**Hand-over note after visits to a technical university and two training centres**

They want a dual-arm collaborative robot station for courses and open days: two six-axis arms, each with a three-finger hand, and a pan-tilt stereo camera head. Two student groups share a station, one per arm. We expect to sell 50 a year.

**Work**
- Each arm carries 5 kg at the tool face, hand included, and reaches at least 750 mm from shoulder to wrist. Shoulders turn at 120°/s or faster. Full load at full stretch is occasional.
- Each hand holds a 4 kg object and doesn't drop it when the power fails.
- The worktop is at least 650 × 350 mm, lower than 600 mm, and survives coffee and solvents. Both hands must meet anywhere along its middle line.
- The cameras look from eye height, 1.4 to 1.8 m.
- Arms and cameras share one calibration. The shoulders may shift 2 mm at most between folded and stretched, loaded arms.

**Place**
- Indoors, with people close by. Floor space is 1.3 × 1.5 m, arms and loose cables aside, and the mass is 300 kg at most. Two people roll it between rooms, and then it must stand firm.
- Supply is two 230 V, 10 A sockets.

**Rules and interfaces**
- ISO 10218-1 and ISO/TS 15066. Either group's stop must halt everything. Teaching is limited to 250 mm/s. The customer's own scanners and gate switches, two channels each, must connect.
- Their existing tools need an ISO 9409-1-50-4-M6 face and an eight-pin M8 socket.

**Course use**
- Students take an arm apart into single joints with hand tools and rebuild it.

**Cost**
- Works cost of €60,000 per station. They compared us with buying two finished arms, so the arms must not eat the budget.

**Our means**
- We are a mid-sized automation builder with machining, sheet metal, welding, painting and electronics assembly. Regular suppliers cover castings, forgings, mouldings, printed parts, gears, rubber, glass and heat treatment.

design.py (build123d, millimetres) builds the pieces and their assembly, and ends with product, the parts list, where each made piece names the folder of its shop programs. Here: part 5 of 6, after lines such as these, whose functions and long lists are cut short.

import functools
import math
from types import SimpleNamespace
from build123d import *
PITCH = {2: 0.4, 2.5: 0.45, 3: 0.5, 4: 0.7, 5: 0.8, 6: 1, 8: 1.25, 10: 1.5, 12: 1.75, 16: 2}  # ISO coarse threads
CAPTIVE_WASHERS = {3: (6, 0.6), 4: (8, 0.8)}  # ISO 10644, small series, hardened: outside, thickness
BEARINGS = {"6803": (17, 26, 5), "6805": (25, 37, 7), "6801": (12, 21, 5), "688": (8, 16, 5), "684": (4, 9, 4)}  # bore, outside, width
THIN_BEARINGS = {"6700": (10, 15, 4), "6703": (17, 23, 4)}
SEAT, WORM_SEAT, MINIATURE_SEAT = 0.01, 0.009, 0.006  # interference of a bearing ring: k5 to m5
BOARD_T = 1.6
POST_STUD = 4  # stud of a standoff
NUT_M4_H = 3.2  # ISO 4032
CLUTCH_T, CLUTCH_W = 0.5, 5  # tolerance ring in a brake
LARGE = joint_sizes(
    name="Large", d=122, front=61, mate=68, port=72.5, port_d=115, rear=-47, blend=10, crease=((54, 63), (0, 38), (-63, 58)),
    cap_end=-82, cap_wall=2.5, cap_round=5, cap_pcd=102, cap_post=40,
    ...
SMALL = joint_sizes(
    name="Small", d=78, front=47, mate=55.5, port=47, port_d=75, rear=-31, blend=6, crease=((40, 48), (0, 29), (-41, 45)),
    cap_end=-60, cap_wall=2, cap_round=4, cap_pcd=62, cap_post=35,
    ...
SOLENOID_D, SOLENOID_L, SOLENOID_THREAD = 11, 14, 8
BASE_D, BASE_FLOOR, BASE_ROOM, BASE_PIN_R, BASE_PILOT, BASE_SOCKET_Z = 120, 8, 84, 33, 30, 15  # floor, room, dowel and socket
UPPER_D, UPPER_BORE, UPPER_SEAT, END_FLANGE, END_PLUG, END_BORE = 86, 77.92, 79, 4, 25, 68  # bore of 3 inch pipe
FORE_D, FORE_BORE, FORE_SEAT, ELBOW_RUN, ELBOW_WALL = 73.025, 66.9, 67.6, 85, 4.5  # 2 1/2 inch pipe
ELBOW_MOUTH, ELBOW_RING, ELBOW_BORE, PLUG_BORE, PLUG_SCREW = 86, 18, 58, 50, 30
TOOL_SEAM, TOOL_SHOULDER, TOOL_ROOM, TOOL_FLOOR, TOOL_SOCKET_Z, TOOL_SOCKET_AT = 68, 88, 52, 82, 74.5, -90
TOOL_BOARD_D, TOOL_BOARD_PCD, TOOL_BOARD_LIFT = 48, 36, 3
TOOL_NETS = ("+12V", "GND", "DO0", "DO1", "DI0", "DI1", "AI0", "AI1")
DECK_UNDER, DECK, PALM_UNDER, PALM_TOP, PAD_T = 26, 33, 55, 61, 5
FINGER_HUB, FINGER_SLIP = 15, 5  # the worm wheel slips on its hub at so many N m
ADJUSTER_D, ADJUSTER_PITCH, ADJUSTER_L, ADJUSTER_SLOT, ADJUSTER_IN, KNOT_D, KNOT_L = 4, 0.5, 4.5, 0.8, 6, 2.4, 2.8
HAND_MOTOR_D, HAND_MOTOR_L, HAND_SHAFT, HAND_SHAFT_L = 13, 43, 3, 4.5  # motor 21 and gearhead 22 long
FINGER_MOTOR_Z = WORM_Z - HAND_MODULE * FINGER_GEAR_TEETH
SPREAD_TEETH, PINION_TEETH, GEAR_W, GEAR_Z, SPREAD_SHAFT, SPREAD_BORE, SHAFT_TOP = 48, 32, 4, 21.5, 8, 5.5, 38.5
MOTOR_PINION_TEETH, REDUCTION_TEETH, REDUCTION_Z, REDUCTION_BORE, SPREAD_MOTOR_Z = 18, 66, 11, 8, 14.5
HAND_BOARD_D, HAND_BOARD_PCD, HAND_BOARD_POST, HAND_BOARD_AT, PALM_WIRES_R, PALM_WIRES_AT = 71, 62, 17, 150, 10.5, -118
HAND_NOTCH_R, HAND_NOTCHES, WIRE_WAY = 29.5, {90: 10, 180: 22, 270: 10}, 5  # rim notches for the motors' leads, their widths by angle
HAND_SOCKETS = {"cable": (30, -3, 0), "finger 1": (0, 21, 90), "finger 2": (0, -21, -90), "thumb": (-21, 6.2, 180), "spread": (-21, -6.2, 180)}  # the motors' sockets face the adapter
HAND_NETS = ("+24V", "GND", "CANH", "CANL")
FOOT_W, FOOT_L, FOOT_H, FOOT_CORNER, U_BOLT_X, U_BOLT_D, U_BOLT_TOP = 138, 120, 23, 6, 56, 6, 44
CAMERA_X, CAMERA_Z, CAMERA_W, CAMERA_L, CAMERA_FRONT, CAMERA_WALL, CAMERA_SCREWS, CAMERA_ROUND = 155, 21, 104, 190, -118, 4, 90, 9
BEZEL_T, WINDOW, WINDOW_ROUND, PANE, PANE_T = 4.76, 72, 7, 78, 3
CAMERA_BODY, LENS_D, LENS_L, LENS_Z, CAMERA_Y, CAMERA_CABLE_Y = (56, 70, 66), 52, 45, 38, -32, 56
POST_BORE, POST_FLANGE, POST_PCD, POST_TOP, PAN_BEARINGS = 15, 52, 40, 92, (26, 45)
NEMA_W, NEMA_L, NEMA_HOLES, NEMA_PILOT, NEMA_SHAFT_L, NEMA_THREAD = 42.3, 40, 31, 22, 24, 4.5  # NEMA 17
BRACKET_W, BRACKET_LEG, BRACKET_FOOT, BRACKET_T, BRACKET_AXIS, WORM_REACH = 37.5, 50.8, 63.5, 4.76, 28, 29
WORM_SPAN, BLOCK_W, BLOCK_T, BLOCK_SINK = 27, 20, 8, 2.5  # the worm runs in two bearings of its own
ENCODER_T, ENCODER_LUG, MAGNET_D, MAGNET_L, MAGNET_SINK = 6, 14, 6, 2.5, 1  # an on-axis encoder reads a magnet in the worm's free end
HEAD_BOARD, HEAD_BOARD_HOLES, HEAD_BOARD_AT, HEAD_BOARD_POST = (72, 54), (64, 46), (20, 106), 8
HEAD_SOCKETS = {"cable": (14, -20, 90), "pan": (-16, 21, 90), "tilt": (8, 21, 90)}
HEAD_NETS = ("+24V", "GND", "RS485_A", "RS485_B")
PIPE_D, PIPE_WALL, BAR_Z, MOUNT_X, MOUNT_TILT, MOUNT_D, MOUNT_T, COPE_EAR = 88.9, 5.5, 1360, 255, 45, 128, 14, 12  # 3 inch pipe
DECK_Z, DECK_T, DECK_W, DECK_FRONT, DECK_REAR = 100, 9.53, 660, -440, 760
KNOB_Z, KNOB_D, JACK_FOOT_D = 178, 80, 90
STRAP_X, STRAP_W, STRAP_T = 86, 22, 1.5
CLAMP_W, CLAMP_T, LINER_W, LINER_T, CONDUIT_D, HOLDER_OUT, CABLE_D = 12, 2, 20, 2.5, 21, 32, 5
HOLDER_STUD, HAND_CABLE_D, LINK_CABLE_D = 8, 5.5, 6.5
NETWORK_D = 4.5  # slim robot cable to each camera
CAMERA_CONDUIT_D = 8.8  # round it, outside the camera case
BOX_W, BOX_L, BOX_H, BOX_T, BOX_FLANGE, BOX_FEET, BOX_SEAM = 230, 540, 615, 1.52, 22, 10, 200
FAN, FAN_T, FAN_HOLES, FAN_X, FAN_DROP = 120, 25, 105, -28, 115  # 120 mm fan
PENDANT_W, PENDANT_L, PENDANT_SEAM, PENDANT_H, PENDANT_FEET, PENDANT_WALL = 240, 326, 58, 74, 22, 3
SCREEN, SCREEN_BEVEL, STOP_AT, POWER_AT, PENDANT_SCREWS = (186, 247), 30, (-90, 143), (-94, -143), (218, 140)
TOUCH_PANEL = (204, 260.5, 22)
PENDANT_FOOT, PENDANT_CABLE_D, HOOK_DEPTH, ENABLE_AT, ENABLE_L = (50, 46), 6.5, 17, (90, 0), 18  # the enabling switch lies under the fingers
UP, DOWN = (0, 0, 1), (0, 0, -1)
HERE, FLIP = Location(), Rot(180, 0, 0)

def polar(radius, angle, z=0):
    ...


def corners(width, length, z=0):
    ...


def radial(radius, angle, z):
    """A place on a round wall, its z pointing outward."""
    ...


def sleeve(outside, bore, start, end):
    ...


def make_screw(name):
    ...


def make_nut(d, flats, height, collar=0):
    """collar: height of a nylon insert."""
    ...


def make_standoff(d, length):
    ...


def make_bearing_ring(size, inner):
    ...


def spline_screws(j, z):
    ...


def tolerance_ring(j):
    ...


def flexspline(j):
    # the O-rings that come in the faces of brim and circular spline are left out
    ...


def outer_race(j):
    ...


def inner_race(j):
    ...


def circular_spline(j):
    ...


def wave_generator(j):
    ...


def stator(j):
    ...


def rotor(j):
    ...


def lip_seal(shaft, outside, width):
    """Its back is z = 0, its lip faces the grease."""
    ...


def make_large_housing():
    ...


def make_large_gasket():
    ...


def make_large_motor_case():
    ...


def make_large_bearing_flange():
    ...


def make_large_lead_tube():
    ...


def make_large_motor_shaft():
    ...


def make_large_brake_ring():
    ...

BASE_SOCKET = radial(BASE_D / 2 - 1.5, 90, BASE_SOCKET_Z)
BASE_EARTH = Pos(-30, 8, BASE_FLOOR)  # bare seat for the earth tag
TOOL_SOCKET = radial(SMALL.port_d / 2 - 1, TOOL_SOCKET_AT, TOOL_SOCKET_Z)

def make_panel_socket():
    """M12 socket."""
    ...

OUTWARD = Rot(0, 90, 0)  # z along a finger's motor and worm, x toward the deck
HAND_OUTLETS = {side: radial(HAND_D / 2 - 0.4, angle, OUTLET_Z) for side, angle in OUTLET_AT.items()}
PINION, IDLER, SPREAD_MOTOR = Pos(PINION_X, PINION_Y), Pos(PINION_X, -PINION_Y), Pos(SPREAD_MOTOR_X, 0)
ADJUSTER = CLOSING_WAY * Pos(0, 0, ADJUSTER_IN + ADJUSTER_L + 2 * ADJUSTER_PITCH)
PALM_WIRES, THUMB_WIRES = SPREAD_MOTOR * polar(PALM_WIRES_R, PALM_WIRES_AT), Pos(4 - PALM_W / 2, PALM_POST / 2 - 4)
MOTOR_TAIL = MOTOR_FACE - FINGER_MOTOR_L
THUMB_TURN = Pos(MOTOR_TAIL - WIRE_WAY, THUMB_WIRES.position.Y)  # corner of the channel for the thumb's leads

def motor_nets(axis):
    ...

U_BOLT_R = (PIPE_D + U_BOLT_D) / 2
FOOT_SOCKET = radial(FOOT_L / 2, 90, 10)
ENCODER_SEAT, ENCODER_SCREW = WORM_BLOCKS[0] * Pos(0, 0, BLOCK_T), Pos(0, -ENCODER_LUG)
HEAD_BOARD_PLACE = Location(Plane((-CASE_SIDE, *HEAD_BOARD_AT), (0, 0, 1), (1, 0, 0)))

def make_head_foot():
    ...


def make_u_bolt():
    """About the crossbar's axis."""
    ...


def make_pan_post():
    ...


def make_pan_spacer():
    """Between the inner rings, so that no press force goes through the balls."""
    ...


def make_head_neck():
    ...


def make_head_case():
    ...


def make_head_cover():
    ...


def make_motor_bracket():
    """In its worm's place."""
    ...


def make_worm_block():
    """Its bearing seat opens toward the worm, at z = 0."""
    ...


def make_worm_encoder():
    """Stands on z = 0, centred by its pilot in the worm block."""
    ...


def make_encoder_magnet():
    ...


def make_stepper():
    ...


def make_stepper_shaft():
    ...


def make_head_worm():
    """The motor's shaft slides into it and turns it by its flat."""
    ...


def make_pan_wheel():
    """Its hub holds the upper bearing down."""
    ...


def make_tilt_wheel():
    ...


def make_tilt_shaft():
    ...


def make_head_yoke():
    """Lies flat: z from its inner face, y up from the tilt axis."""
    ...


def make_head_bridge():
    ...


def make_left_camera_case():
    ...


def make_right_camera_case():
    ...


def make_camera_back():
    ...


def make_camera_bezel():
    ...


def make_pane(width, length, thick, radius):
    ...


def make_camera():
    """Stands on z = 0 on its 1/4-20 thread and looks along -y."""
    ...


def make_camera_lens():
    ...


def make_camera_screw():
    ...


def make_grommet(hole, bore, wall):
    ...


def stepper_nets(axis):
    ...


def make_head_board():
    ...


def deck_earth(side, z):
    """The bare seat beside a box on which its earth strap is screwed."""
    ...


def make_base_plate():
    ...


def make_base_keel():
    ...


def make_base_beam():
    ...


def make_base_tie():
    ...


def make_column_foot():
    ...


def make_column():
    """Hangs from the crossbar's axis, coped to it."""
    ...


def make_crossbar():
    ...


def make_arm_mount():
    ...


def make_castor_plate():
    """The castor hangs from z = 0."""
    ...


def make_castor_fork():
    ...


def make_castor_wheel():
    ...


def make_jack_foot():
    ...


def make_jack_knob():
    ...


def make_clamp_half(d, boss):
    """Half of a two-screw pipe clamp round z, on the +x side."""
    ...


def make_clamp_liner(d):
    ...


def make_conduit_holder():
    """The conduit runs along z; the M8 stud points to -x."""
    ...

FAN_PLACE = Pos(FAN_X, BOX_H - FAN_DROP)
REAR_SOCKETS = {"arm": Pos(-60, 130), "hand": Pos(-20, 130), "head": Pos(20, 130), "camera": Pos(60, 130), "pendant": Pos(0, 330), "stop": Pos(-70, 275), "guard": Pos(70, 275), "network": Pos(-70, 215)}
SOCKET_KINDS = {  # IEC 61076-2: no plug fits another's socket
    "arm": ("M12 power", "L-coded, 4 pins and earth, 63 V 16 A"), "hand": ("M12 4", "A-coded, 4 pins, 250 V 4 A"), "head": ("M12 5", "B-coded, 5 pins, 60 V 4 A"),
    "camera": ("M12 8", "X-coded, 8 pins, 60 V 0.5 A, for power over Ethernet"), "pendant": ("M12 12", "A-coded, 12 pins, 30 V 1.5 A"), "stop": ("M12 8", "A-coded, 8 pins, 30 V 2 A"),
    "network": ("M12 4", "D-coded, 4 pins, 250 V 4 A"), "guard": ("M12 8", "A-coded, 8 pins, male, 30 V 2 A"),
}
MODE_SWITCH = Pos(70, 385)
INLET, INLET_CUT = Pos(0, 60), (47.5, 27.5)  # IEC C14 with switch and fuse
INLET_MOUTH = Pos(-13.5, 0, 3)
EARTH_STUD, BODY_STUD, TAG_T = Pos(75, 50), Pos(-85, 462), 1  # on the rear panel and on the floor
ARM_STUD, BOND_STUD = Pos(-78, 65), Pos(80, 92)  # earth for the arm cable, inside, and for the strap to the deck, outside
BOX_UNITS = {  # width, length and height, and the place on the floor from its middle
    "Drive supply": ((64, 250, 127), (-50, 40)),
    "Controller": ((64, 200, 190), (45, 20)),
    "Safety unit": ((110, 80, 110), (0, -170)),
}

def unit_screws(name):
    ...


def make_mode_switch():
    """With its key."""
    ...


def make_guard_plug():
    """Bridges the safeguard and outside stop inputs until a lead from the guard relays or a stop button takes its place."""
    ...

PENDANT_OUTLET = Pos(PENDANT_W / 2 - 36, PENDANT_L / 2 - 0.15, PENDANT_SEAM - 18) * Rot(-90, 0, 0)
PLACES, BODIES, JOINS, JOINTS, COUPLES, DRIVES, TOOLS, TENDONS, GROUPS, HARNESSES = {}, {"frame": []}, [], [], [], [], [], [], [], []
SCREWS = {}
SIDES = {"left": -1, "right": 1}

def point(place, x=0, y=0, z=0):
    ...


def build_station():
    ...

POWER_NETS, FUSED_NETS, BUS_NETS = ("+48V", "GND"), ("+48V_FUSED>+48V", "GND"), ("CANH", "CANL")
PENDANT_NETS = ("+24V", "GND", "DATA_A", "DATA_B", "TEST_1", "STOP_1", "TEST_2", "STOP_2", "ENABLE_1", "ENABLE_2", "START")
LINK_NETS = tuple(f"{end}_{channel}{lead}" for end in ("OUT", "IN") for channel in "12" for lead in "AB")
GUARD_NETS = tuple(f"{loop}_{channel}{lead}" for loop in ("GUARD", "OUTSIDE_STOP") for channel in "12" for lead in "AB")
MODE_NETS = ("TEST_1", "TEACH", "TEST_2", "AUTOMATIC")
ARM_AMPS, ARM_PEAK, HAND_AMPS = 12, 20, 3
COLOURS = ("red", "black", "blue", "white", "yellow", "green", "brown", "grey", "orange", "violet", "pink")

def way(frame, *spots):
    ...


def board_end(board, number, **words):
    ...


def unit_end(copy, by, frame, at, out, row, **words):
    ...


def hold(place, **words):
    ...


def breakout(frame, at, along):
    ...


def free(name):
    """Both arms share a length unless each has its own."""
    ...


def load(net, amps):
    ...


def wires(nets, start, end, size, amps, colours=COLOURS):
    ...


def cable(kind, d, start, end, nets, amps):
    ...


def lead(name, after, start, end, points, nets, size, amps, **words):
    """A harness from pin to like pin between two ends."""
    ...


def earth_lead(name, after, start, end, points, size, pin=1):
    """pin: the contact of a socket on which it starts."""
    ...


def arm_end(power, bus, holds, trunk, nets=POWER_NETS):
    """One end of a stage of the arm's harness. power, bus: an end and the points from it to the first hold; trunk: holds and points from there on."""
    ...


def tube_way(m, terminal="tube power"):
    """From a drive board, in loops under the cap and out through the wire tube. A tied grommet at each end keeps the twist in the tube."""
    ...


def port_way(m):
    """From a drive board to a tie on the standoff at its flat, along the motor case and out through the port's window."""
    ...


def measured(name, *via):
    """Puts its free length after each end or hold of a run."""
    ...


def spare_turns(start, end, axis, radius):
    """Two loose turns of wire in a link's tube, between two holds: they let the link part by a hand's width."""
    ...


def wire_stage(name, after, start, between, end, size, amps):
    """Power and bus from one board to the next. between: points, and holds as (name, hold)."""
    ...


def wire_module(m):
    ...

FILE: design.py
def wire_arm(arm):
    m1, m2, m3, m4, m5, m6 = arm.modules
    for m in arm.modules:
        wire_module(m)
    room, wall = TOOL_FLOOR - TOOL_BOARD_LIFT - BOARD_T, lambda bore, j: (bore - j.bundle) / 2 - 0.3
    socket = arm_end(*[(unit_end(arm.socket, "solder", arm.mount * BASE_SOCKET, (0, 3 * sign, -9), DOWN, (1, 0, 0), after=arm.socket), way(arm.mount, (-2 * sign, 20, BASE_SOCKET_Z - 2), (0, 5, BASE_SOCKET_Z - 1))) for sign in (-1, 1)], {}, [])
    tool = arm_end(*[(board_end(arm.tool_board, number, fitted_in_place=True), way(arm.end, (-7 * sign, 19, room - 4), (5 * sign, 20, room - 8 - 2 * sign), (14 * sign, 12, room - 10), (9 * sign, 2, room - 8))) for number, sign in ((1, -1), (2, 1))], {}, [])
    taped = lambda copy, frame, x, z, **words: hold(frame * Pos(x, 0, z) * OUTWARD, by="tape", on=copy, **words)
    upper = [(name, taped(plug, m.frame, LARGE.port + END_PLUG, -wall(END_BORE, LARGE), after=plug)) for name, plug, m in zip(("shoulder", "elbow"), arm.plugs, (m2, m3))]
    fore = [*way(arm.bend, (6, 0, -26), (35, 0, -8)), ("elbow", taped(arm.elbow, arm.bend, ELBOW_RUN + PLUG_SCREW, wall(ELBOW_BORE, SMALL), after=f"@{arm.side} elbow")),
            ("wrist", taped(arm.fore_end, m4.frame, SMALL.port + PLUG_SCREW, -wall(PLUG_BORE, SMALL), after=arm.fore_end))]
    upper[1:1] = spare_turns(upper[0][1], upper[1][1], m2.frame * OUTWARD, UPPER_BORE / 2 - 14)
    fore[3:3] = spare_turns(fore[2][1], fore[3][1], arm.bend * OUTWARD, FORE_BORE / 2 - 9)
    stages = (("base", socket, [], tube_way(m1), "1.5 mm2", ARM_AMPS), ("J1", port_way(m1), [], tube_way(m2), "1.5 mm2", ARM_AMPS), ("J2", port_way(m2), upper, port_way(m3), "1.5 mm2", ARM_AMPS),
              ("J3", tube_way(m3, "wrist power"), fore, port_way(m4), "AWG22", 4), ("J4", tube_way(m4), [], port_way(m5), "AWG22", 2.9), ("J5", tube_way(m5), [], port_way(m6), "AWG22", 1.7), ("J6", tube_way(m6), [], tool, "AWG22", 0.5))
    for (name, *stage), newcomer in zip(stages, [*[m.name for m in arm.modules], m6.name]):
        wire_stage(f"{arm.side} {name}", f"@{newcomer}", *stage)
    earth_lead(f"{arm.side} base earth", arm.earth, unit_end(arm.socket, "solder", arm.mount * BASE_SOCKET, (-3.5, 0, -9), DOWN, (0, 1, 0)),
               unit_end(arm.earth, "ring M4", arm.mount * BASE_EARTH, (0, 0, 0), (0.8, 0.6, 0), UP), [], "2.5 mm2", pin=5)
    lead(f"{arm.side} tool socket", arm.tool_socket, board_end(arm.tool_board, 3, fitted_in_place=True), unit_end(arm.tool_socket, "lead", arm.end * TOOL_SOCKET, (0, 0, -6), DOWN, (0, 1, 0), pitch=0.8), [], TOOL_NETS, "AWG28 PTFE", 0.5)


# The supply leads: their dab of glue and its direction, their loop along the shell's wall, and their way on to the socket.
HAND_SUPPLY_WAYS = {"left": ((25.5, 14, 23.5), (0, 1, 0), [(33, -2, 23), (38, 3, 20), (37, 10, 15), (33, 15, 18), (27, 8, 20.5)], []),
                    "right": ((21, -21, 23.5), (0.3, 1, 0), [(33, -5, 22), (36, -12, 18), (31, -21, 14.5), (24, -28, 17), (19, -27, 21)], [])}


def wire_hand(h):
    """The motors' leads come round the board's rim to sockets on its open face. Those that pass the gears are glued to the deck."""
    face = DECK_UNDER - HAND_BOARD_POST - BOARD_T
    tails = [unit_end(base.motor, "lead", base.frame, (MOTOR_TAIL, 0, FINGER_MOTOR_Z), (-1, 0, 0), (0, 1, 0), pitch=0.4) for base in h.fingers]
    tails.append(unit_end(h.motor, "lead", h.frame * SPREAD_MOTOR * Rot(0, 0, PALM_WIRES_AT), (HAND_MOTOR_D / 2, 0, SPREAD_MOTOR_Z + HAND_MOTOR_L - 1), (1, 0, 0), (0, 1, 0), pitch=0.4))
    ways = [way(base.frame, (0, 0, GEAR_Z), (-0.5, 0, DECK), (1, 0, FINGER_MOTOR_Z - 2)) for base in h.fingers[:2]]
    ways += [way(h.frame * THUMB_WIRES, (0, 0, DECK_UNDER + 1), (0, 0, DECK), (6, 0, DECK + 6)) + way(h.frame * THUMB_TURN, (-5, 0, DECK + 7), (-0.5, -6, DECK + 8)),
             way(h.frame * PALM_WIRES, (0, 0, DECK_UNDER + 1), (0, 0, DECK), (1, 0, PALM_UNDER - 4))]
    for number, (name, tail, points) in enumerate(zip(("finger 1", "finger 2", "thumb", "spread"), tails, ways), 2):
        x, y, facing = HAND_SOCKETS[name]
        notch = h.frame * Pos(0, y if x else 0) * polar(HAND_NOTCH_R + 3, facing)
        holds = {"deck": hold(notch * Pos(-8, 0, DECK_UNDER - 2.5) * Rot(0, -90, 0), by="glue", on=h.shell)} if x else {}
        rise = way(notch, (0, 0, face + 2)) + (way(notch, (0, 0, GEAR_Z - 4)) + ["deck"] if holds else [])
        HARNESSES.append({"name": f"{h.name} {name}", "after": h.posts[0], "holds": holds,
                          "ends": {"board": board_end(h.board, number, keyed="by numbered sleeves", fitted_in_place=True, after=h.board), "motor": tail},
                          "runs": [measured(f"{h.name} {name}", "board", *rise, *points, "motor")],
                          "wires": wires(motor_nets(name), "board", "motor", *(("AWG30 PTFE", 0.5) if name == "spread" else ("AWG28 PTFE", 0.9)))})
    inlet = unit_end(h.socket, "lead", h.frame * HAND_OUTLETS[h.side], (0, 0, -5), DOWN, (0, 1, 0), pitch=1.4)
    spot, along, loop, tail = HAND_SUPPLY_WAYS[h.side]
    HARNESSES.append({"name": f"{h.name} supply", "after": h.posts[0], "ends": {"board": board_end(h.board, 1, fitted_in_place=True), "inlet": inlet},
                      "holds": {"deck": {**breakout(h.frame, spot, along), "by": "glue", "on": h.shell}},
                      "runs": [measured(f"{h.name} supply", "board", *way(h.frame, *loop), "deck", *way(h.frame, *tail), "inlet")], "wires": wires(HAND_NETS, "board", "inlet", "AWG26 silicone", HAND_AMPS)})


def wire_head(head):
    f, after = head.panned, head.wheel
    over = lambda name: point(f * HEAD_BOARD_PLACE, *HEAD_SOCKETS[name][:2], HEAD_BOARD_POST + 20)
    lead("head supply", after, unit_end(head.socket, "lead", head.frame * FOOT_SOCKET, (0, 0, -9), DOWN, (0, 1, 0)), board_end(head.board, 1, fitted_in_place=True),
         [*way(head.frame, (0, 14, 10), (0, 0, 24), (0, 0, POST_TOP)), *way(f, (-6, 10, POST_TOP + 28), (-28, 34, POST_TOP + 30)), over("cable")], HEAD_NETS, "AWG24 silicone", 1.5)
    ways = {"pan": (((-44, -22, 116), (0.3, 1, -0.2)), [(-56, -31, 117)], [(18, -33, 112), (-26, -33, 117)]),  # the fork, and the ways to it from motor and encoder
            "tilt": (((-22, 0, 133), (-1, 0, -0.2)), [(12, 52, 128), (0, 16, 135)], [(18, -22, 126), (0, -8, 133)])}
    for number, (name, (fork, from_motor, from_encoder)) in enumerate(ways.items(), 2):
        (motor, encoder, place), nets, span = head.motors[name], stepper_nets(name), functools.partial(measured, f"head {name}")
        HARNESSES.append({"name": f"head {name}", "after": after, "holds": {"fork": breakout(f, *fork)},
                          "ends": {"motor": unit_end(motor, "lead", place, (0, NEMA_W / 2, 9 - WORM_REACH - NEMA_L), (0, 1, 0), (1, 0, 0)), "board": board_end(head.board, number, keyed="by numbered sleeves"),
                                   "encoder": unit_end(encoder, "lead", place * ENCODER_SEAT, (0, BLOCK_W / 2, ENCODER_T / 2), (0, 1, 0), (1, 0, 0))},
                          "runs": [span("motor", *way(f, *from_motor), "fork"), {"via": span("encoder", *way(f, *from_encoder), "fork"), "cover": "twisted"}, span("fork", over(name), "board")],
                          "wires": wires(nets[:4], "motor", "board", "AWG26 PTFE", 1) + [[net, f"encoder.{k}", f"board.{k + 4}", f"AWG26 PTFE {COLOURS[k + 3]}", 0.05] for k, net in enumerate(nets[4:], 1)]})


def wire_box(box):
    f, after, (safety, safety_place) = box.frame, f"@{box.name} rear", box.units["Safety unit"]

    def top(name, x, y):
        copy, place = box.units[name]
        return unit_end(copy, "ferrule", place, (x, y, BOX_UNITS[name][0][2]), UP, (0, 1, 0), pitch=5)

    def rear(name, x, z, by="ferrule"):
        copy, place = box.units[name]
        return unit_end(copy, by, place, (x, BOX_UNITS[name][0][1] / 2, z), (0, 1, 0), UP, pitch=5)

    inside = lambda name, by="solder": unit_end(box.sockets[name], by, f * box.rear * REAR_SOCKETS[name], (0, 0, BOX_T - 9), DOWN, (1, 0, 0), pitch=1 if name in ("pendant", "stop", "guard") else 3)
    beside = lambda sign, y: unit_end(safety, "ferrule", safety_place, (sign * BOX_UNITS["Safety unit"][0][0] / 2, y, 80), (sign, 0, 0), UP, pitch=5)
    for name, start, end, points, nets, size, amps in (
        ("48 V", top("Drive supply", 0, -110), top("Safety unit", -40, 0), [(-46, 150, 175)], POWER_NETS, "AWG12", 21),
        ("24 V", top("Drive supply", 0, -40), top("Controller", -15, -20), [(-42, 270, 210), (0, 270, 235)], HAND_NETS[:2], "AWG16", 3.1),
        ("24 V drives", top("Drive supply", -22, -85), top("Safety unit", -40, -25), [(-74, 190, 200), (-50, 90, 190)], HAND_NETS[:2], "AWG16", 4.5),
        ("arm", top("Safety unit", -14, 0), inside("arm"), [(-6, 140, 165), (-2, 400, 170), (45, 470, 155)], POWER_NETS + BUS_NETS, "AWG14 silicone", ARM_AMPS),
    ):
        lead(f"{box.name} {name}", after, start, end, way(f, *points), nets, size, amps, cover="twisted")
    for name, start, end, points, nets, section, amps in (
        ("link", top("Controller", 0, -70), top("Safety unit", 40, 0), [(44, 180, 245), (40, 110, 190)], (*HAND_NETS, "DATA_A", "DATA_B", "STOPPING"), 0.25, 1),
        ("pendant", top("Safety unit", 14, 0), inside("pendant"), [(8, 130, 240), (0, 300, 320)], PENDANT_NETS, 0.14, 0.5),
        ("stop", beside(1, 0), inside("stop"), [(92, 135, 88), (96, 300, 170), (85, 450, 262)], LINK_NETS, 0.25, 0.05),
        ("guard", beside(-1, 20), inside("guard"), [(-96, 160, 92), (-99, 300, 170), (-85, 450, 262)], GUARD_NETS, 0.25, 0.05),
        ("mode", top("Safety unit", 27, -20), unit_end(box.mode, "solder", f * box.rear * MODE_SWITCH, (0, 0, BOX_T - 28), DOWN, (1, 0, 0), pitch=3), [(20, 100, 260), (-40, 300, 375)], MODE_NETS, 0.25, 0.05),
    ):
        HARNESSES.append({"name": f"{box.name} {name}", "after": after, "ends": {"a": start, "b": end}, "runs": [["a", free(f"{box.name} {name}"), *way(f, *points), "b"]],
                          "cables": [cable(f"{len(nets)}x{section} screened cable", {"pendant": PENDANT_CABLE_D, "stop": LINK_CABLE_D, "guard": LINK_CABLE_D}.get(name, CABLE_D), "a", "b", nets, amps)]})
    lead(f"{box.name} fan", f"@{box.name} vent", top("Controller", -22, -85), unit_end(box.fan, "lead", f * box.front * FAN_PLACE, (0, 0, -FAN_T), DOWN, (1, 0, 0)), way(f, (10, 185, 370), (-25, 80, 485)), HAND_NETS[:2], "AWG24", 0.15)
    for name, x, z in (("camera", -20, 125), ("network", 20, 165)):
        HARNESSES.append({"name": f"{box.name} {name}", "after": after, "ends": {"a": rear("Controller", x, z, "RJ45"), "b": inside(name, "lead")}, "runs": [["a", free(f"{box.name} {name}"), "b"]],
                          "cables": [{"kind": "Cat6", "d": 5, "from": "a", "to": "b", "amps": 0.2}]})
    span = lambda name, *via: measured(f"{box.name} {name}", *via)
    for name, nets, x, z, amps in (("hand", HAND_NETS, 20, 90, HAND_AMPS), ("head", HEAD_NETS, 0, 65, 1.5)):  # power through the safety contacts, data from the controller
        HARNESSES.append({"name": f"{box.name} {name}", "after": after, "ends": {"safety": rear("Safety unit", -2, z), "data": rear("Controller", x, 125), "socket": inside(name)},
                          "holds": {"fork": breakout(f, (-REAR_SOCKETS[name].position.X, BOX_L - 50, 128), (0, 1, 0))},
                          "runs": [span(name, "safety", *way(f, (-2, 420, z + 10)), "fork"), {"via": span(name, "data", "fork"), "cover": "twisted"}, span(name, "fork", "socket")],
                          "wires": wires(nets[:2], "safety", "socket", "AWG22", amps) + [[net, f"data.{k}", f"socket.{k + 2}", f"AWG24 {COLOURS[k + 1]}", 0.05] for k, net in enumerate(nets[2:], 1)]})
    HARNESSES.append({"name": f"{box.name} mains", "after": after,
                      "ends": {"inlet": unit_end(box.inlet, "spade 4.8", f * box.rear * INLET, (0, 0, BOX_T - 24), DOWN, (1, 0, 0), pitch=10), "supply": rear("Drive supply", 0, 60),
                               "earth": unit_end(box.stud, "ring M4", f * box.rear * EARTH_STUD, (0, 0, -NUT_M4_H), (-1, 0, 0), DOWN),
                               "body": unit_end(box.body_stud, "ring M4", f * BODY_STUD, (0, 0, BOX_T + NUT_M4_H), (1, 0, 0), UP)},
                      "holds": {"fork": breakout(f, (-22, 478, 60), (-0.7, -0.7, 0))},
                      "runs": [span("mains", "inlet", "fork"), span("mains", "fork", "supply"), span("mains", "earth", *way(f, (-45, 520, 50)), "fork"), span("mains", "fork", *way(f, (-36, 464, 28)), "body")],
                      "wires": [["L", "inlet.1", "supply.1", "1.5 mm2 brown 600 V", 5], ["N", "inlet.2", "supply.2", "1.5 mm2 blue 600 V", 5],
                                ["PE", "inlet.3", "earth.1", "1.5 mm2 green-yellow"], ["PE", "earth.1", "body.1", "1.5 mm2 green-yellow"], ["PE", "body.1", "supply.3", "1.5 mm2 green-yellow"]]})
    earth_lead(f"{box.name} arm earth", after, unit_end(box.sockets["arm"], "solder", f * box.rear * REAR_SOCKETS["arm"], (0, -4, BOX_T - 9), DOWN, (1, 0, 0)),
               unit_end(box.arm_stud, "ring M4", f * box.rear * ARM_STUD, (0, 0, -NUT_M4_H), (1, 0, 0), DOWN), way(f, (45, 515, 72), (55, 497, 105)), "2.5 mm2", pin=5)
    earth_lead(f"{box.name} strap", box.deck_screw, unit_end(box.bond_stud, "ring M4", f * box.rear * BOND_STUD, (0, 0, BOX_T + NUT_M4_H), (1, 0, 0), UP),
               unit_end(box.deck_screw, "ring M4", deck_earth(box.side, DECK_Z), (0, 0, 0), (0, 1, 0), UP), way(f, (-128, BOX_L + 16, 75), (-137, BOX_L + 22, 25)), "4 mm2")
    p, under = box.pendant, PENDANT_H - 28
    outlet = p.frame * PENDANT_OUTLET
    targets = ("screen.1", "screen.2", "screen.3", "screen.4", "stop.1", "stop.2", "stop.3", "stop.4", "enable.2", "enable.4", "start.2")
    HARNESSES.append({"name": f"{box.name} teach", "after": p.button,
                      "ends": {"box": {**outside(box, "pendant"), "after": f"@{p.name}"}, "jacket": {"by": "strip", **hold(outlet * Pos(0, 0, -16))},
                               "enable": unit_end(p.enable, "solder", p.frame, (ENABLE_AT[0] - 8, ENABLE_AT[1], PENDANT_FEET + ENABLE_L - 3), (-1, 0, 0), (0, 1, 0), pitch=3),
                               "screen": unit_end(p.screen, "JST XH 4", p.frame, (10, 50, PENDANT_H - PENDANT_WALL - TOUCH_PANEL[2]), DOWN, (1, 0, 0), fitted_in_place=True),
                               "stop": unit_end(p.stop, "solder", p.frame, (*STOP_AT, under), DOWN, (0, 1, 0), pitch=4), "start": unit_end(p.button, "solder", p.frame, (*POWER_AT, under), DOWN, (1, 0, 0), pitch=4)},
                      "holds": {"outlet": hold(outlet * Pos(0, 0, 3), by=p.outlet), "fork": breakout(p.frame, (51, 103, 34), (-0.8, -0.6, 0))},
                      "runs": [span("teach", "box", *PENDANT_WAYS[box.side], point(outlet, z=110), "outlet", "jacket"), span("teach", "jacket", "fork"), span("teach", "fork", "screen"), span("teach", "fork", *way(p.frame, (48, 40, 34), (62, 4, 36)), "enable"),
                               span("teach", "fork", *way(p.frame, (0, 100, 33), (-68, 130, 32)), "stop"), span("teach", "fork", *way(p.frame, (35, 40, 33), (-76, -122, 32)), "start")],
                      "cables": [cable("12x0.14 screened cable", PENDANT_CABLE_D, "box", "jacket", PENDANT_NETS, 0.5)],
                      "wires": [*[[net, f"jacket.{k}", to, f"AWG26 {colour}", load(net, 0.5)] for k, (net, to, colour) in enumerate(zip(PENDANT_NETS, targets, COLOURS), 1)],
                                ["TEST_1", "stop.1", "enable.1", "AWG26 yellow", 0.05], ["TEST_1", "enable.1", "start.1", "AWG26 yellow", 0.05], ["TEST_2", "stop.3", "enable.3", "AWG26 brown", 0.05]]})


def outside(box, name):
    return unit_end(box.sockets[name], SOCKET_KINDS[name][0], box.frame * box.rear * REAR_SOCKETS[name], (0, 0, BOX_T + 13), UP, (1, 0, 0), keyed="by coding")


def coil(x, y, radius, start, sweep):
    """Spare cable, wound outward on the floor."""
    return [point(Pos(x, y, 5) * polar(radius + abs(turn) / 20, start + turn)) for turn in range(0, sweep, int(math.copysign(45, sweep)))]


# Where the fitter leads each hand's conduit: round the shoulder, round the elbow, in its loop under the wrist; and where it ends.
CONDUIT_WAYS = {
    "left": ([(-310, 125, 1335), (-380, 215, 1285), (-330, 240, 1195), (-275, 150, 1160)], [(-525, 145, 912), (-620, 128, 900), (-662, -10, 950)],
             [(-600, -350, 915), (-615, -345, 850), (-625, -315, 765), (-580, -305, 700), (-480, -340, 715), (-395, -400, 760)], ((-330, -430, 784), (0.95, -0.25, 0.2))),
    "right": ([(305, 120, 1355), (370, 190, 1310), (335, 230, 1215), (275, 150, 1160)], [(530, 150, 915), (620, 130, 910), (655, -5, 970)],
              [(565, -335, 960), (580, -335, 860), (570, -305, 715), (475, -310, 660), (400, -375, 710)], ((325, -435, 778), (-0.88, -0.25, 0.4))),
}
PENDANT_WAYS = {"left": [(-75, 900, 400), (-150, 990, 120), *coil(-300, 1040, 110, -90, -900), (-130, 1150, 200), (-40, 1000, 650), (-30, 800, 780)],
                "right": [(290, 880, 400), (420, 1020, 130), *coil(560, 1100, 110, -90, 900), (380, 1200, 200), (370, 1000, 650), (385, 810, 780)]}
MAINS_WAYS = {"left": [(-60, 900, 120), (100, 1080, 5), (250, 1400, 5)], "right": [(330, 880, 110), (520, 880, 5), (600, 700, 5), (570, 500, 5), (465, 335, 5), (325, 255, 5)]}


def wire_trunk(station):
    """All cables between the boxes and the T run down behind the column."""
    head, (low, high) = station.head, station.column_holders
    span = functools.partial(measured, "trunk")
    ends = {"head": unit_end(head.socket, SOCKET_KINDS["head"][0], head.frame * FOOT_SOCKET, (0, 0, 13), UP, (1, 0, 0)), "head port": outside(station.boxes["left"], "head")}
    holds = {name: hold(holder.place, by=holder.copy) for name, holder in (("deck", station.deck_holder), ("low", low), ("high", high))}
    holds |= {"crown": breakout(HERE, (-19, 90, 1255), (0, 0.4, 0.9)), "root": breakout(HERE, (100, 850, 150), (0, 1, 0))}
    runs = [{"via": span("root", (85, 700, 122), "deck") + span("deck", (45, 280, 122), (10, 130, 220), "low")[1:] + span("low", "high")[1:] + span("high", "crown")[1:], "cover": "ties"},
            span("crown", (-8, 150, 1340), (0, 155, 1400), "head"), span("root", (40, 960, 200), (-80, 900, 240), "head port")]
    cables = [cable("4x0.34 screened cable", CABLE_D, "head port", "head", HEAD_NETS, 1.5)]
    for side, sign in SIDES.items():
        arm, box, eye = station.arms[side], station.boxes[side], head.cameras[side]
        shoulder, elbow, wrist, mouth = CONDUIT_WAYS[side]
        n = lambda name: f"{side} {name}"
        ends.update({n("arm"): unit_end(arm.socket, "M12 power", arm.mount * BASE_SOCKET, (0, 0, 13), UP, (1, 0, 0)),
                     n("camera"): unit_end(eye.camera, "RJ45", eye.frame, (0, CAMERA_Y + CAMERA_BODY[1] / 2, 0), (0, 1, 0), (1, 0, 0), fitted_in_place=True, after=eye.camera),
                     n("hand"): unit_end(arm.hand.socket, "M8 4", arm.hand.frame * HAND_OUTLETS[side], (0, 0, 9), UP, (1, 0, 0))})
        holds.update({n(f"clamp {k}"): hold(holder.place, by=holder.copy) for k, holder in enumerate(arm.holders, 1)})
        holds.update({n("mouth"): breakout(HERE, *mouth), n("grommet"): hold(eye.frame * Pos(0, CAMERA_CABLE_Y, 2 - CAMERA_W / 2), by=eye.grommet)})
        for k, name in enumerate(("arm", "hand", "camera")):
            end = ends[n(f"{name} port")] = outside(box, name)
            reach = 60 + abs(end["at"][0] - 100) / 4
            runs.append(span("root", ((end["at"][0] + 200) / 3, 850 + reach, 175 + 12 * k), (end["at"][0] + 10, 800 + reach, 235), n(f"{name} port")))
        clamps = [n(f"clamp {k}") for k in range(1, 6)] + [n("mouth")]
        conduit = [clamps[0], *[word for start, points, end in zip(clamps, (shoulder, [], elbow, [], wrist), clamps[1:]) for word in span(start, *points, end)[1:]]]
        runs += [span("crown", (sign * 120, 175, 1310), (sign * 250, 185, 1335), n("arm")), span("crown", (sign * 40 - 10, 100, 1310), (sign * 120, 72, 1326), clamps[0]), {"via": conduit, "cover": "conduit 15"},
                 span(n("mouth"), n("hand")),
                 {"via": span("crown", (sign * 60, 140, 1300), (sign * 140, 220, 1250), (sign * 225, 230, 1280), (sign * 215, 150, 1400), (sign * 175, 90, 1450), n("grommet")), "cover": "grey conduit 6"},
                 span(n("grommet"), n("camera"))]
        hybrid = cable("3x2.5 + 2x0.34 hybrid PUR cable with screened twisted 120 ohm bus pair", 9, n("arm port"), n("arm"), (*POWER_NETS, *BUS_NETS, "PE"), ARM_AMPS)
        hand = cable("2x0.5 + 2x0.14 screened twisted pair robot cable", HAND_CABLE_D, n("hand port"), n("hand"), HAND_NETS, HAND_AMPS)
        for cores, section in ((hybrid["cores"], 0.34), (hand["cores"], 0.14)):
            for core in cores[2:4]:
                core[3] += f" {section} mm2"
        cables += [hybrid, hand, {"kind": "grey Cat6 robot cable", "d": NETWORK_D, "from": n("camera port"), "to": n("camera"), "amps": 0.2}]
        *points, wall = MAINS_WAYS[side]
        HARNESSES.append({"name": n("mains cord"), "runs": [["a", free(n("mains cord")), *map(list, points), "b"]], "cables": [{"kind": "3x1.0 mains cord", "d": 7, "from": "a", "to": "b", "amps": 5}],
                          "ends": {"a": unit_end(box.inlet, "C13", box.frame * box.rear * INLET * INLET_MOUTH, (0, 0, BOX_T), UP, (0, 1, 0)), "b": {"by": "open", "at": list(wall), "out": list((Vector(points[-1]) - Vector(wall)).normalized())}}})
    HARNESSES.append({"name": "trunk", "ends": ends, "holds": holds, "runs": runs, "cables": cables})


def wire_station(station):
    for side in SIDES:
        wire_arm(station.arms[side])
        wire_hand(station.arms[side].hand)
        wire_box(station.boxes[side])
    wire_head(station.head)
    wire_trunk(station)
    crossed = [[f"{net}>{LINK_NETS[k - 4]}", str(k + 1), str((k + 4) % 8 + 1), COLOURS[k], 0.05] for k, net in enumerate(LINK_NETS)]  # each box's contacts to the other's inputs
    HARNESSES.append({"name": "stop link", "ends": {side: outside(box, "stop") for side, box in station.boxes.items()}, "runs": [["left", free("stop link"), [30, 850, 370], [310, 835, 370], "right"]],
                      "cables": [{"kind": "8x0.25 screened cable", "d": LINK_CABLE_D, "from": "left", "to": "right", "cores": crossed}]})
    HARNESSES.append({"name": "network link", "ends": {side: outside(box, "network") for side, box in station.boxes.items()}, "runs": [["left", free("network link"), [30, 850, 320], [310, 835, 320], "right"]],
                      "cables": [{"kind": "blue Cat6", "d": CABLE_D, "from": "left", "to": "right", "amps": 0.05}]})


# ================================================================ the product
def thread(place, d, depth, male=False, pitch=None):
    return {"male": male, "d": d, "pitch": pitch or PITCH[d], "from": point(place), "to": point(place, z=-depth)}


def bought(name, material, finish, grams, *threads, **words):
    return {"bought": name, "material": material, "finish": finish, "grams": grams, **({"threads": list(threads)} if threads else {}), **words}


def joint_units(j, gear, motor, grams):
    gear = f"strain wave reducer, hat type, high torque, size {gear}, 100 to 1, {j.rated} N m rated, {j.peak} N m peak, with crossed roller bearing and face O-rings"
    encoder = f"dual hollow magnetic encoder {j.ring_d}, 3.3 V: motor 16 bit, output absolute 19 bit"
    units = {
        "flexspline": (gear, "alloy steel", "bright steel"), "outer race": (gear, "bearing steel", "grey steel"), "inner race": (gear, "bearing steel", "bright steel"),
        "circular spline": (gear, "alloy steel", "blackened steel"), "wave generator": (gear, "bearing steel", "bright steel"),
        "stator": (motor, "electrical steel and copper", "copper"), "rotor": (motor, "steel and neodymium", "nickel"),
        "shaft seal": (f"rotary shaft seal {j.journal} x {j.seal[0]} x {j.seal[1]}, NBR", "rubber NBR", "black rubber"),
        "nose seal": ("rotary shaft seal {} x {} x {}, NBR".format(*j.nose_seal), "rubber NBR", "black rubber"),
        "encoder reader": (encoder, "FR4", "#1c6b3a plastic"), "code ring": (f"axial magnetic code ring {j.ring_bore} x {j.ring_d}", "steel", "blackened steel"),
        "board grommet": (f"sleeve grommet {j.tube_bore} x {j.bundle}", "rubber EPDM", "black rubber"), "tube grommet": (f"push-in sleeve grommet {j.tube_bore} x {j.bundle}", "rubber EPDM", "black rubber"),
        "tolerance ring": (f"tolerance ring {j.hub} x {CLUTCH_W}, slips at {j.slip} N m", "stainless spring steel 301", "stainless steel"),
    }
    threads = [thread(place, j.screw, j.gear_len - j.race_w) for place in spline_screws(j, j.spline_face)]
    screw = bought(f"hexagon screw M{j.screw} x {j.couple_screw}, 8.8, with captive washer", "steel", "blackened steel", round(j.screw ** 3 / 28, 1), thread(HERE, j.screw, j.couple_screw - CAPTIVE_WASHERS[j.screw][1], True))
    return {f"{j.name} coupling screw": screw} | {f"{j.name} {piece}": bought(*unit, mass, *(threads if piece == "circular spline" else [])) for (piece, unit), mass in zip(units.items(), grams)}


def standoff_unit(d, length):
    return bought(f"hexagon standoff M{d} x {length}, male and female", "brass", "nickel", round(length * d / 17, 1), thread(HERE, d, POST_STUD, True), thread(Pos(0, 0, length), d, min(7, length - 1)))

def list_pieces():
    orange, black, cream, frame = "#f7821b paint", "#161616 anodised", "#e6dcc3 paint", "#34363c paint"
    wrought, cast, steel, sheet = "aluminium 6061-T6", "aluminium A356", "mild steel S235", "steel DC01"
    joint = {"housing": (cast, orange), "cap": (cast, "#141414 paint"), "output flange": (wrought, black), "motor case": (wrought, "aluminium"), "bearing flange": (wrought, "aluminium"),
             "brake plate": (wrought, "aluminium"), "motor shaft": ("alloy steel 42CrMo4", "steel"), "brake ring": ("alloy steel 42CrMo4", "blackened steel"), "wire tube": ("stainless steel 303", "stainless steel"), "lead tube": ("stainless steel 304", "stainless steel"),
             "motor code hub": ("stainless steel 303", "stainless steel"), "output code hub": (wrought, "aluminium"), "gasket": ("foam", "black rubber"), "slide ring": ("acetal (POM)", "black plastic"), "band": ("rubber NBR", "black rubber"), "drive board": ("FR4", "#1c7a3e plastic")}
    made = {f"{j.name} {piece}": kind for j in (LARGE, SMALL) for piece, kind in joint.items()}
    for names, kind in (
        (("Arm base", "Tool ring", "Tool flange"), (wrought, black)),
        (("Upper arm tube", "Forearm tube"), (wrought, orange)),
        (("Elbow",), (cast, orange)),
        (("Cone half",), ("PA12", "#141414 plastic")),
        (("Upper arm end", "Forearm end", "Hand adapter", "Left hand shell", "Right hand shell", "Palm", "Thumb knuckle", "Spread knuckle", "Finger link", "Finger tip", "Finger gear case", "Finger gear cover", "Motor bracket", "Worm block"), (wrought, "aluminium")),
        (("Palm pad",), ("rubber NBR", "#27469b plastic")),
        (("Finger pad",), ("rubber NBR", "black rubber")),
        (("Link pad",), ("silicone", "light grey rubber")),
        (("Knuckle inlay",), ("ABS", "black plastic")),
        (("Spread shaft", "Finger worm", "Finger gear"), ("alloy steel 42CrMo4", "steel")),
        (("Head worm", "Knuckle pin", "Finger hub", "Tendon adjuster", "Spread gear", "Spread motor pinion", "Pan post", "Pan spacer", "Tilt shaft"), ("stainless steel 303", "stainless steel")),
        (("Finger wheel", "Pan wheel", "Tilt wheel", "Spread idler", "Spread pinion", "Spread reduction gear"), ("phosphor bronze", "bronze")),
        (("Tool board", "Hand board", "Head board"), ("FR4", "#1c7a3e plastic")),
        (("Head foot", "Head neck", "Head yoke", "Head bridge", "Camera bezel", "Camera back"), (wrought, cream)),
        (("Head case", "Left camera case", "Right camera case"), ("aluminium 6063-T6", cream)),
        (("Head cover",), (cast, cream)),
        (("Base plate", "Base keel", "Base beam", "Base tie", "Column", "Column foot", "Crossbar", "Arm mount", "Table hoop", "Table rail"), (steel, frame)),
        (("Pendant hanger",), (sheet, "zinc steel")),
        (("Box side", "Box lid", "Box floor", "Box front", "Box fan panel", "Box rear"), (sheet, "#1b1b1d paint")),
        (("Box handle",), ("stainless steel 304", "stainless steel")),
        (("Pendant back",), ("ABS", "#e2431e plastic")),
        (("Pendant front",), ("PA12", "#2b2b2d paint")),
    ):
        made.update(dict.fromkeys(names, kind))
    pieces = {name: {"folder": name.lower().replace(" ", "_"), "material": material, "finish": finish} for name, (material, finish) in made.items()}
    pieces["Tendon adjuster"]["threads"] = [thread(HERE, ADJUSTER_D, ADJUSTER_L, True, ADJUSTER_PITCH)]
    pieces["Finger tip"]["threads"] = [thread(ADJUSTER, ADJUSTER_D, ADJUSTER_L + 2 * ADJUSTER_PITCH, pitch=ADJUSTER_PITCH)]
    pieces.update({name: {"bought": standard} for name, standard in SCREWS.items()})
    pieces.update({name: {"bought": f"ISO2338 {name.split()[1]}"} for name in PLACES if name.startswith("Dowel")})
    pieces.update({f"Bearing {size} {ring}": {"bought": f"BEARING {size}"} for size in BEARINGS for ring in ("inner", "outer")})
    pieces.update({f"Bearing {size} {ring}": bought(f"thin ball bearing {size}-2RS", "bearing steel", "bright steel", bore / 10) for size, (bore, *_) in THIN_BEARINGS.items() for ring in ("inner", "outer")})
    pieces.update({f"{name.title()} line socket": bought(f"M12 panel socket, {kind}", "brass", "nickel", 15, thread(HERE, 12, 9, True, 1)) for name, (_, kind) in SOCKET_KINDS.items()})
    pieces["Guard line socket"]["threads"].append(thread(Pos(0, 0, 13), 12, 10, True, 1))
    pieces.update(joint_units(LARGE, 25, "frameless brushless motor 85 x 23, 48 V, 2 N m, 6 N m peak, 2600 rpm", (120, 470, 440, 230, 180, 480, 170, 8, 3, 8, 4.4, 0.8, 0.8, 0.8)))
    pieces.update(joint_units(SMALL, 14, "frameless torque motor 50 x 14, 48 V, 0.42 N m, 1.2 N m peak, 3800 rpm", (45, 140, 125, 50, 40, 105, 45, 3, 1.5, 5, 2.8, 0.3, 0.3, 0.5)))
    pieces.update({f"Standoff M{d}x{length}": standoff_unit(d, length) for d, length in ((3, LARGE.cap_post), (3, SMALL.cap_post), (2.5, LARGE.board_post), (2.5, SMALL.board_post), (2.5, HEAD_BOARD_POST), (2.5, HAND_BOARD_POST))})
    for size, d in (("Pipe", PIPE_D), ("Upper arm", UPPER_D), ("Forearm", FORE_D)):
        clamp = f"lined two-screw pipe clamp {d:.0f} with M8 boss"
        pieces[f"{size} clamp back"] = bought(clamp, "stainless steel 304", "chrome", 50, thread(radial(d / 2 + LINER_T + 10, 0, 0), 8, HOLDER_STUD + 1))
        pieces[f"{size} clamp front"] = bought(clamp, "stainless steel 304", "chrome", 50)
        pieces[f"{size} clamp liner"] = bought(clamp, "rubber EPDM", "white rubber", 20)
    solenoid, servo, stepper = "tubular brake solenoid 12 V 2 W with sprung pin", "brushless planetary gear motor 13 x 43 with Hall sensors, 24 V 10 W, 26 to 1, 0.08 N m, 0.16 N m peak, 850 rpm", "stepper motor NEMA 17, 40 long, 24 V 1 A, 0.42 N m"
    finger_motor = "brushless planetary gear motor 13 x 57 with Hall sensors, 24 V 20 W, 51 to 1, 0.22 N m, 0.3 N m peak, 660 rpm"
    thrust = "thrust ball bearing F4-9M, 4 x 9 x 4, 640 N static"
    castor = "swivel castor, top plate 77 x 67, 63 x 28 nylon, 100 kg"
    camera, stop, bottle = "network zoom camera with lens, power over Ethernet, 4 W", "emergency stop button 16 mm, two break contacts", "water bottle 350 ml"
    ratings = {"Drive supply": ("power supply 230 V to 48 V 1000 W and 24 V 240 W, enclosed", 2500), "Controller": ("industrial computer 24 V 40 W with two CAN lines, RS485, two Ethernet ports (one with power) and fused 24 V outputs", 1900),
               "Safety unit": ("safety controller with contactors: two-channel inputs for stop button, enabling switch, mode key, safeguard, outside stop and stop link, two dry stop outputs, "
                               "0.5 s off delay, contacts 48 V 25 A and 24 V 6 A, with slow fuses of 16 A, 3.15 A and 2 A, and braking resistor", 900)}
    pieces.update({name: bought(unit, "aluminium", "aluminium", grams, *[thread(place, 4, 8) for place in unit_screws(name)]) for name, (unit, grams) in ratings.items()})
    pieces.update({
        "Brake solenoid": bought(solenoid, "steel", "zinc steel", 11, thread(HERE, SOLENOID_THREAD, 6, True)),
        "Brake pin": bought(solenoid, "hardened steel", "steel", 1),
        "Socket nut": bought("panel nut M12 x 1", "brass", "nickel", 2, thread(Pos(0, 0, 3), 12, 3, pitch=1)),
        "Tool socket": bought("M8 panel socket, 8 pins, with knurled cap", "brass", "nickel", 12, thread(HERE, 8, 6, True, 1)),
        "Spacer 3": bought("spacer sleeve 4 x 2.2 x 3", "brass", "nickel", 0.2),
        "Hand motor": bought(servo, "steel", "blackened steel", 30),
        "Hand motor shaft": bought(servo, "steel", "steel", 2),
        "Finger motor": bought(finger_motor, "steel", "blackened steel", 42),
        "Finger motor shaft": bought(finger_motor, "steel", "steel", 2),
        "Finger tolerance ring": bought(f"tolerance ring {FINGER_HUB} x {CLUTCH_W}, slips at {FINGER_SLIP} N m", "stainless spring steel 301", "stainless steel", 0.5),
        "Thrust shim": bought("inner ring spacer 4 x 5.4 x 0.5", "hardened steel", "steel", 0.04),
        "Thrust bearing shaft washer": bought(thrust, "bearing steel", "bright steel", 0.6),
        "Thrust bearing seat washer": bought(thrust, "bearing steel", "bright steel", 0.6),
        "Spread bush": bought("sintered bronze bush 8 x 10 x 7", "sintered bronze", "bronze", 1.4),
        "Idler screw": bought("shoulder screw 4 x M3", "stainless steel 304", "stainless steel", 1.5, thread(HERE, 3, 5, True)),
        "Pinion screw": bought("long shoulder screw 4 x M3", "stainless steel 304", "stainless steel", 2.5, thread(HERE, 3, 5, True)),
        "Hand socket": bought("M8 panel socket, 4 pins, 30 V 4 A", "brass", "nickel", 6, thread(HERE, 8, 5, True, 0.5)),
        "Cable gland": bought("brass cable gland M12 for 6.5 mm cable", "brass", "nickel", 14, thread(HERE, 12, 8, True, 1.5)),
        "Gland nut": bought("panel nut M12 x 1.5", "brass", "nickel", 2, thread(Pos(0, 0, 3), 12, 3, pitch=1.5)),
        "Enabling switch": bought("three-position enabling switch 16 mm, two contacts, 24 V", "PA6", "black rubber", 9, thread(HERE, 16, ENABLE_L, True, 1)),
        "Crossbar strap": bought("hook and loop strap 22 mm", "fabric", "black rubber", 5),
        "Stepper": bought(stepper, "steel", "blackened steel", 270, *[thread(place, 3, NEMA_THREAD) for place in corners(NEMA_HOLES, NEMA_HOLES)]),
        "Stepper shaft": bought(stepper, "steel", "steel", 7),
        "Worm encoder": bought("on-axis magnetic encoder module 20 x 20 x 6, 3.3 V, A and B outputs, with leads", "PBT", "black plastic", 4),
        "Encoder magnet": bought("diametral magnet 6 x 2.5", "neodymium", "nickel", 0.5),
        "U bolt": bought("U-bolt M6 for 3 inch pipe", "stainless steel 304", "stainless steel", 72, *[thread(Pos(0, side * U_BOLT_R, PIPE_D / 2 + U_BOLT_TOP), 6, 30, True) for side in (-1, 1)]),
        **{f"Nut M{d}": {"bought": f"ISO4032 M{d}"} for d in (4, 6, 16)},
        **{f"Lock nut M{d}": {"bought": f"ISO10511 M{d}"} for d in (4, 5)},
        "Clinch nut M3": {"bought": "CLINCH M3"},
        "Washer M8": {"bought": "ISO7089 M8"},
        "Camera": bought(camera, "aluminium", "#77736c paint", 260, thread(FLIP, 6.35, 8, pitch=1.27)),
        "Camera lens": bought(camera, "glass", "#2a2730 plastic", 110),
        "Camera screw": bought("camera screw 1/4-20 x 3/8", "stainless steel 304", "stainless steel", 4, thread(HERE, 6.35, 9.5, True, 1.27)),
        "Camera pane": bought("window glass 78 x 78 x 3", "glass", "clear", 45),
        "Camera grommet": bought(f"rubber grommet 13 x {CAMERA_CONDUIT_D} x {CAMERA_WALL}", "rubber EPDM", "grey rubber", 1),
        "Castor plate": bought(castor, "steel", "zinc steel", 170),
        "Castor fork": bought(castor, "steel", "zinc steel", 200),
        "Castor wheel": bought(castor, "PA6", "black plastic", 90),
        "Jack foot": bought("levelling foot 90 with M16 spindle", "steel", "blackened steel", 620, thread(Pos(0, 0, KNOB_Z - 6), 16, KNOB_Z - 36, True)),
        "Jack knob": bought("seven-lobe hand knob 80, M16", "bakelite", "black plastic", 140, thread(Pos(0, 0, -6), 16, 26)),
        "Glass top": bought("toughened glass 740 x 390 x 8", "glass", "clear", 5770),
        "Glass pad": bought("suction cup 36 with M6 stud, for glass tops", "PVC", "clear", 8, thread(HERE, 6, 8, True)),
        "Mug": bought("mug 330 ml", "ceramic", "white paint", 330, prop=True, inside="#b3141c paint"),
        "Bottle": bought(bottle, "PET", "clear", 360, prop=True),
        "Bottle cap": bought(bottle, "PP", "white plastic", 3, prop=True),
        "Conduit holder": bought("conduit holder 21 with M8 stud", "PA6", "black plastic", 18, thread(Rot(0, 90, 0) * Pos(0, 0, LINER_T + 10 - HOLDER_OUT), 8, HOLDER_STUD, True)),
        "Box foot": bought("self-adhesive rubber foot 30 x 10 with steel sleeve for M6", "rubber", "black rubber", 8),
        "Fan": bought("axial fan 120 x 120 x 25, 24 V 4 W, 135 m3/h", "PBT", "black plastic", 150),  # frame and impeller are drawn as one
        "Blind grommet": bought("blind grommet 16", "rubber EPDM", "black rubber", 2),
        "Grey blind grommet": bought("blind grommet 16, grey", "rubber EPDM", "grey rubber", 2),
        "Nameplate": bought("self-adhesive nameplate blank 125 x 98", "aluminium", "grey anodised", 17),
        "Fan guard": bought("fan guard 120", "ABS", "black plastic", 35),
        "Mains inlet": bought("IEC C14 inlet with switch and 6.3 A fuse, snap-in", "PA6", "black plastic", 30),
        "Mode switch": bought("key switch 16 mm, teach and automatic, one contact for each, 24 V, key free in both", "zinc", "chrome", 28, thread(HERE, 16, 28, True, 1)),
        "Guard plug": bought("M12 bridging plug, A-coded, 8 pins, female", "PA6", "black plastic", 12, thread(Pos(0, 0, 13), 12, 9, pitch=1)),
        "Touch panel": bought("12.1 inch touch panel computer, 260.5 x 204 x 22, 24 V 10 W", "glass", "#a9abad plastic", 720),
        "Stop button": bought(stop, "PA6", "yellow plastic", 14, thread(HERE, 16, 28, True, 1)),
        "Button nut": bought("panel nut M16 x 1", "brass", "nickel", 2.8, thread(Pos(0, 0, 3), 16, 3, pitch=1)),
        "Stop button head": bought(stop, "PA6", "#d5202a plastic", 10),
        "Power button": bought("push button 16 mm, 24 V", "stainless steel 304", "stainless steel", 14, thread(HERE, 16, 28, True, 1)),
        "Insert M3": {"bought": "INSERT M3x6"},
    })
    return pieces


def placed(name, piece):
    return [place * piece for place in PLACES[name]]


def arm_move(side, *angles):
    return {f"{side} J{k}": angle for k, angle in enumerate(angles, 1)}


def grip(side, angle):
    return {f"{side} {name}": angle for name in ("finger 1", "finger 2", "thumb")}


NEAR = {**arm_move("left", -19, 13, -29, 5, -3, -44), **arm_move("right", 25.5, -18.5, -13, -32, 80, -20)}
HOLDING = {**arm_move("left", -30.1, 20.8, -29.4, 25.7, -1.7, -61.5), **arm_move("right", 29.8, -18.5, -2.6, -19.4, 82.3, -24.6)}
SHOW = [
    {"move": {**NEAR, "pan": -20, "tilt": 50, **grip("left", 30), **grip("right", 30)}, "seconds": 1.5},
    {"move": {**HOLDING, "pan": 18}, "seconds": 1.1},
    {"move": {**grip("left", 103), **grip("right", 66)}, "seconds": 0.9},
    {"move": {**grip("left", 30), **grip("right", 30)}, "seconds": 0.8},
    {"move": {**NEAR, "pan": 0}, "seconds": 0.7},
    {"move": {**dict.fromkeys(NEAR, 0), "tilt": 0, **grip("left", 0), **grip("right", 0)}, "seconds": 1.5},
]

if __name__ == "__main__":
    station = build_station()
    wire_station(station)
    assembly = Compound(children=[
        *placed("Base plate", make_base_plate()),  # Base plate
        *placed("Base keel", make_base_keel()),  # Base keel
        *placed("Base beam", make_base_beam()),  # Base beam
        *placed("Base tie", make_base_tie()),  # Base tie
        *placed("Castor plate", make_castor_plate()),  # Castor plate
        *placed("Castor fork", make_castor_fork()),  # Castor fork
        *placed("Castor wheel", make_castor_wheel()),  # Castor wheel
        *placed("Cap screw M8x12", make_screw("ISO4762 M8x12")),  # Cap screw M8x12
        *placed("Jack foot", make_jack_foot()),  # Jack foot
        *placed("Nut M16", make_nut(16, 24, 14.8)),  # Nut M16
        *placed("Jack knob", make_jack_knob()),  # Jack knob
        *placed("Column", make_column()),  # Column
        *placed("Column foot", make_column_foot()),  # Column foot
        *placed("Crossbar", make_crossbar()),  # Crossbar
        *placed("Crossbar strap", sleeve(PIPE_D + 2 * STRAP_T, PIPE_D, -STRAP_W / 2, STRAP_W / 2)),  # Crossbar strap
        *placed("Arm mount", make_arm_mount()),  # Arm mount
        *placed("Cap screw M8x25", make_screw("ISO4762 M8x25")),  # Cap screw M8x25
        *placed("Conduit holder", make_conduit_holder()),  # Conduit holder
        *placed("Head foot", make_head_foot()),  # Head foot
        *placed("Arm line socket", make_panel_socket()),  # Arm line socket
        *placed("Hand line socket", make_panel_socket()),  # Hand line socket
        *placed("Head line socket", make_panel_socket()),  # Head line socket
        *placed("Camera line socket", make_panel_socket()),  # Camera line socket
        *placed("Pendant line socket", make_panel_socket()),  # Pendant line socket
        *placed("Stop line socket", make_panel_socket()),  # Stop line socket
        *placed("Network line socket", make_panel_socket()),  # Network line socket
        *placed("Guard line socket", make_panel_socket()),  # Guard line socket
        *placed("Guard plug", make_guard_plug()),  # Guard plug
        *placed("Mode switch", make_mode_switch()),  # Mode switch
        *placed("Pan post", make_pan_post()),  # Pan post
        *placed("Pan spacer", make_pan_spacer()),  # Pan spacer
        *placed("Cap screw M4x12", make_screw("ISO4762 M4x12")),  # Cap screw M4x12
        *placed("Bearing 6805 inner", make_bearing_ring("6805", inner=True)),  # Bearing 6805 inner
        *placed("Bearing 6805 outer", make_bearing_ring("6805", inner=False)),  # Bearing 6805 outer
        *placed("Head case", make_head_case()),  # Head case
        *placed("Head neck", make_head_neck()),  # Head neck
        *placed("Cap screw M5x16", make_screw("ISO4762 M5x16")),  # Cap screw M5x16
        *placed("Standoff M2.5x8", make_standoff(2.5, 8)),  # Standoff M2.5x8
        *placed("Head board", make_head_board()),  # Head board
        *placed("Pan screw M2.5x6", make_screw("ISO7045 M2.5x6")),  # Pan screw M2.5x6
        *placed("Tilt shaft", make_tilt_shaft()),  # Tilt shaft
        *placed("Tilt wheel", make_tilt_wheel()),  # Tilt wheel
        *placed("Set screw M5x6", make_screw("ISO4026 M5x6")),  # Set screw M5x6
        *placed("Bearing 6801 inner", make_bearing_ring("6801", inner=True)),  # Bearing 6801 inner
        *placed("Bearing 6801 outer", make_bearing_ring("6801", inner=False)),  # Bearing 6801 outer
        *placed("Pan wheel", make_pan_wheel()),  # Pan wheel
        *placed("Motor bracket", make_motor_bracket()),  # Motor bracket
        *placed("Head worm", make_head_worm()),  # Head worm
        *placed("Bearing 688 inner", make_bearing_ring("688", inner=True)),  # Bearing 688 inner
        *placed("Bearing 688 outer", make_bearing_ring("688", inner=False)),  # Bearing 688 outer
        *placed("Worm block", make_worm_block()),  # Worm block
        *placed("Button screw M4x10", make_screw("ISO7380 M4x10")),  # Button screw M4x10
        *placed("Stepper", make_stepper()),  # Stepper
        *placed("Stepper shaft", make_stepper_shaft()),  # Stepper shaft
        *placed("Worm encoder", make_worm_encoder()),  # Worm encoder
        *placed("Encoder magnet", make_encoder_magnet()),  # Encoder magnet
        *placed("Cap screw M3x8", make_screw("ISO4762 M3x8")),  # Cap screw M3x8
        *placed("Head cover", make_head_cover()),  # Head cover
        *placed("Pan screw M4x16", make_screw("ISO7045 M4x16")),  # Pan screw M4x16
        *placed("Left camera case", make_left_camera_case()),  # Left camera case
        *placed("Head yoke", make_head_yoke()),  # Head yoke
        *placed("Cap screw M5x20", make_screw("ISO4762 M5x20")),  # Cap screw M5x20
        *placed("Lock nut M5", make_nut(5, 8, 4.7, 1.5)),  # Lock nut M5
        *placed("Camera grommet", make_grommet(13, CAMERA_CONDUIT_D, CAMERA_WALL)),  # Camera grommet
        *placed("Camera", make_camera()),  # Camera
        *placed("Camera lens", make_camera_lens()),  # Camera lens
        *placed("Camera screw", make_camera_screw()),  # Camera screw
        *placed("Camera bezel", make_camera_bezel()),  # Camera bezel
        *placed("Camera pane", make_pane(PANE, PANE, PANE_T, WINDOW_ROUND)),  # Camera pane
        *placed("Camera back", make_camera_back()),  # Camera back
        *placed("Pan screw M3x10", make_screw("ISO7045 M3x10")),  # Pan screw M3x10
        *placed("Set screw M5x12", make_screw("ISO4026 M5x12")),  # Set screw M5x12
        *placed("Right camera case", make_right_camera_case()),  # Right camera case
        *placed("Head bridge", make_head_bridge()),  # Head bridge
        *placed("Button screw M5x16", make_screw("ISO7380 M5x16")),  # Button screw M5x16
        *placed("U bolt", make_u_bolt()),  # U bolt
        *placed("Nut M6", make_nut(6, 10, 5.2)),  # Nut M6
        *placed("Pipe clamp liner", make_clamp_liner(PIPE_D)),  # Pipe clamp liner
        *placed("Pipe clamp back", make_clamp_half(PIPE_D, boss=True)),  # Pipe clamp back
        *placed("Pipe clamp front", make_clamp_half(PIPE_D, boss=False)),  # Pipe clamp front
        *placed("Large motor shaft", make_large_motor_shaft()),  # Large motor shaft
        *placed("Large rotor", rotor(LARGE)),  # Large rotor
        *placed("Large motor case", make_large_motor_case()),  # Large motor case
        *placed("Large stator", stator(LARGE)),  # Large stator
        *placed("Large bearing flange", make_large_bearing_flange()),  # Large bearing flange
        *placed("Large tolerance ring", tolerance_ring(LARGE)),  # Large tolerance ring
        *placed("Large lead tube", make_large_lead_tube()),  # Large lead tube
        *placed("Large brake ring", make_large_brake_ring()),  # Large brake ring
        *placed("Large shaft seal", lip_seal(LARGE.journal + SEAT, *LARGE.seal)),  # Large shaft seal
        *placed("Large nose seal", lip_seal(*LARGE.nose_seal)),  # Large nose seal
        *placed("Large flexspline", flexspline(LARGE)),  # Large flexspline
        *placed("Large wave generator", wave_generator(LARGE)),  # Large wave generator
        *placed("Large circular spline", circular_spline(LARGE)),  # Large circular spline
        *placed("Large outer race", outer_race(LARGE)),  # Large outer race
        *placed("Large inner race", inner_race(LARGE)),  # Large inner race
        *placed("Large housing", make_large_housing()),  # Large housing
        *placed("Large gasket", make_large_gasket()),  # Large gasket
        *placed("Cap screw M4x35", make_screw("ISO4762 M4x35")),  # Cap screw M4x35
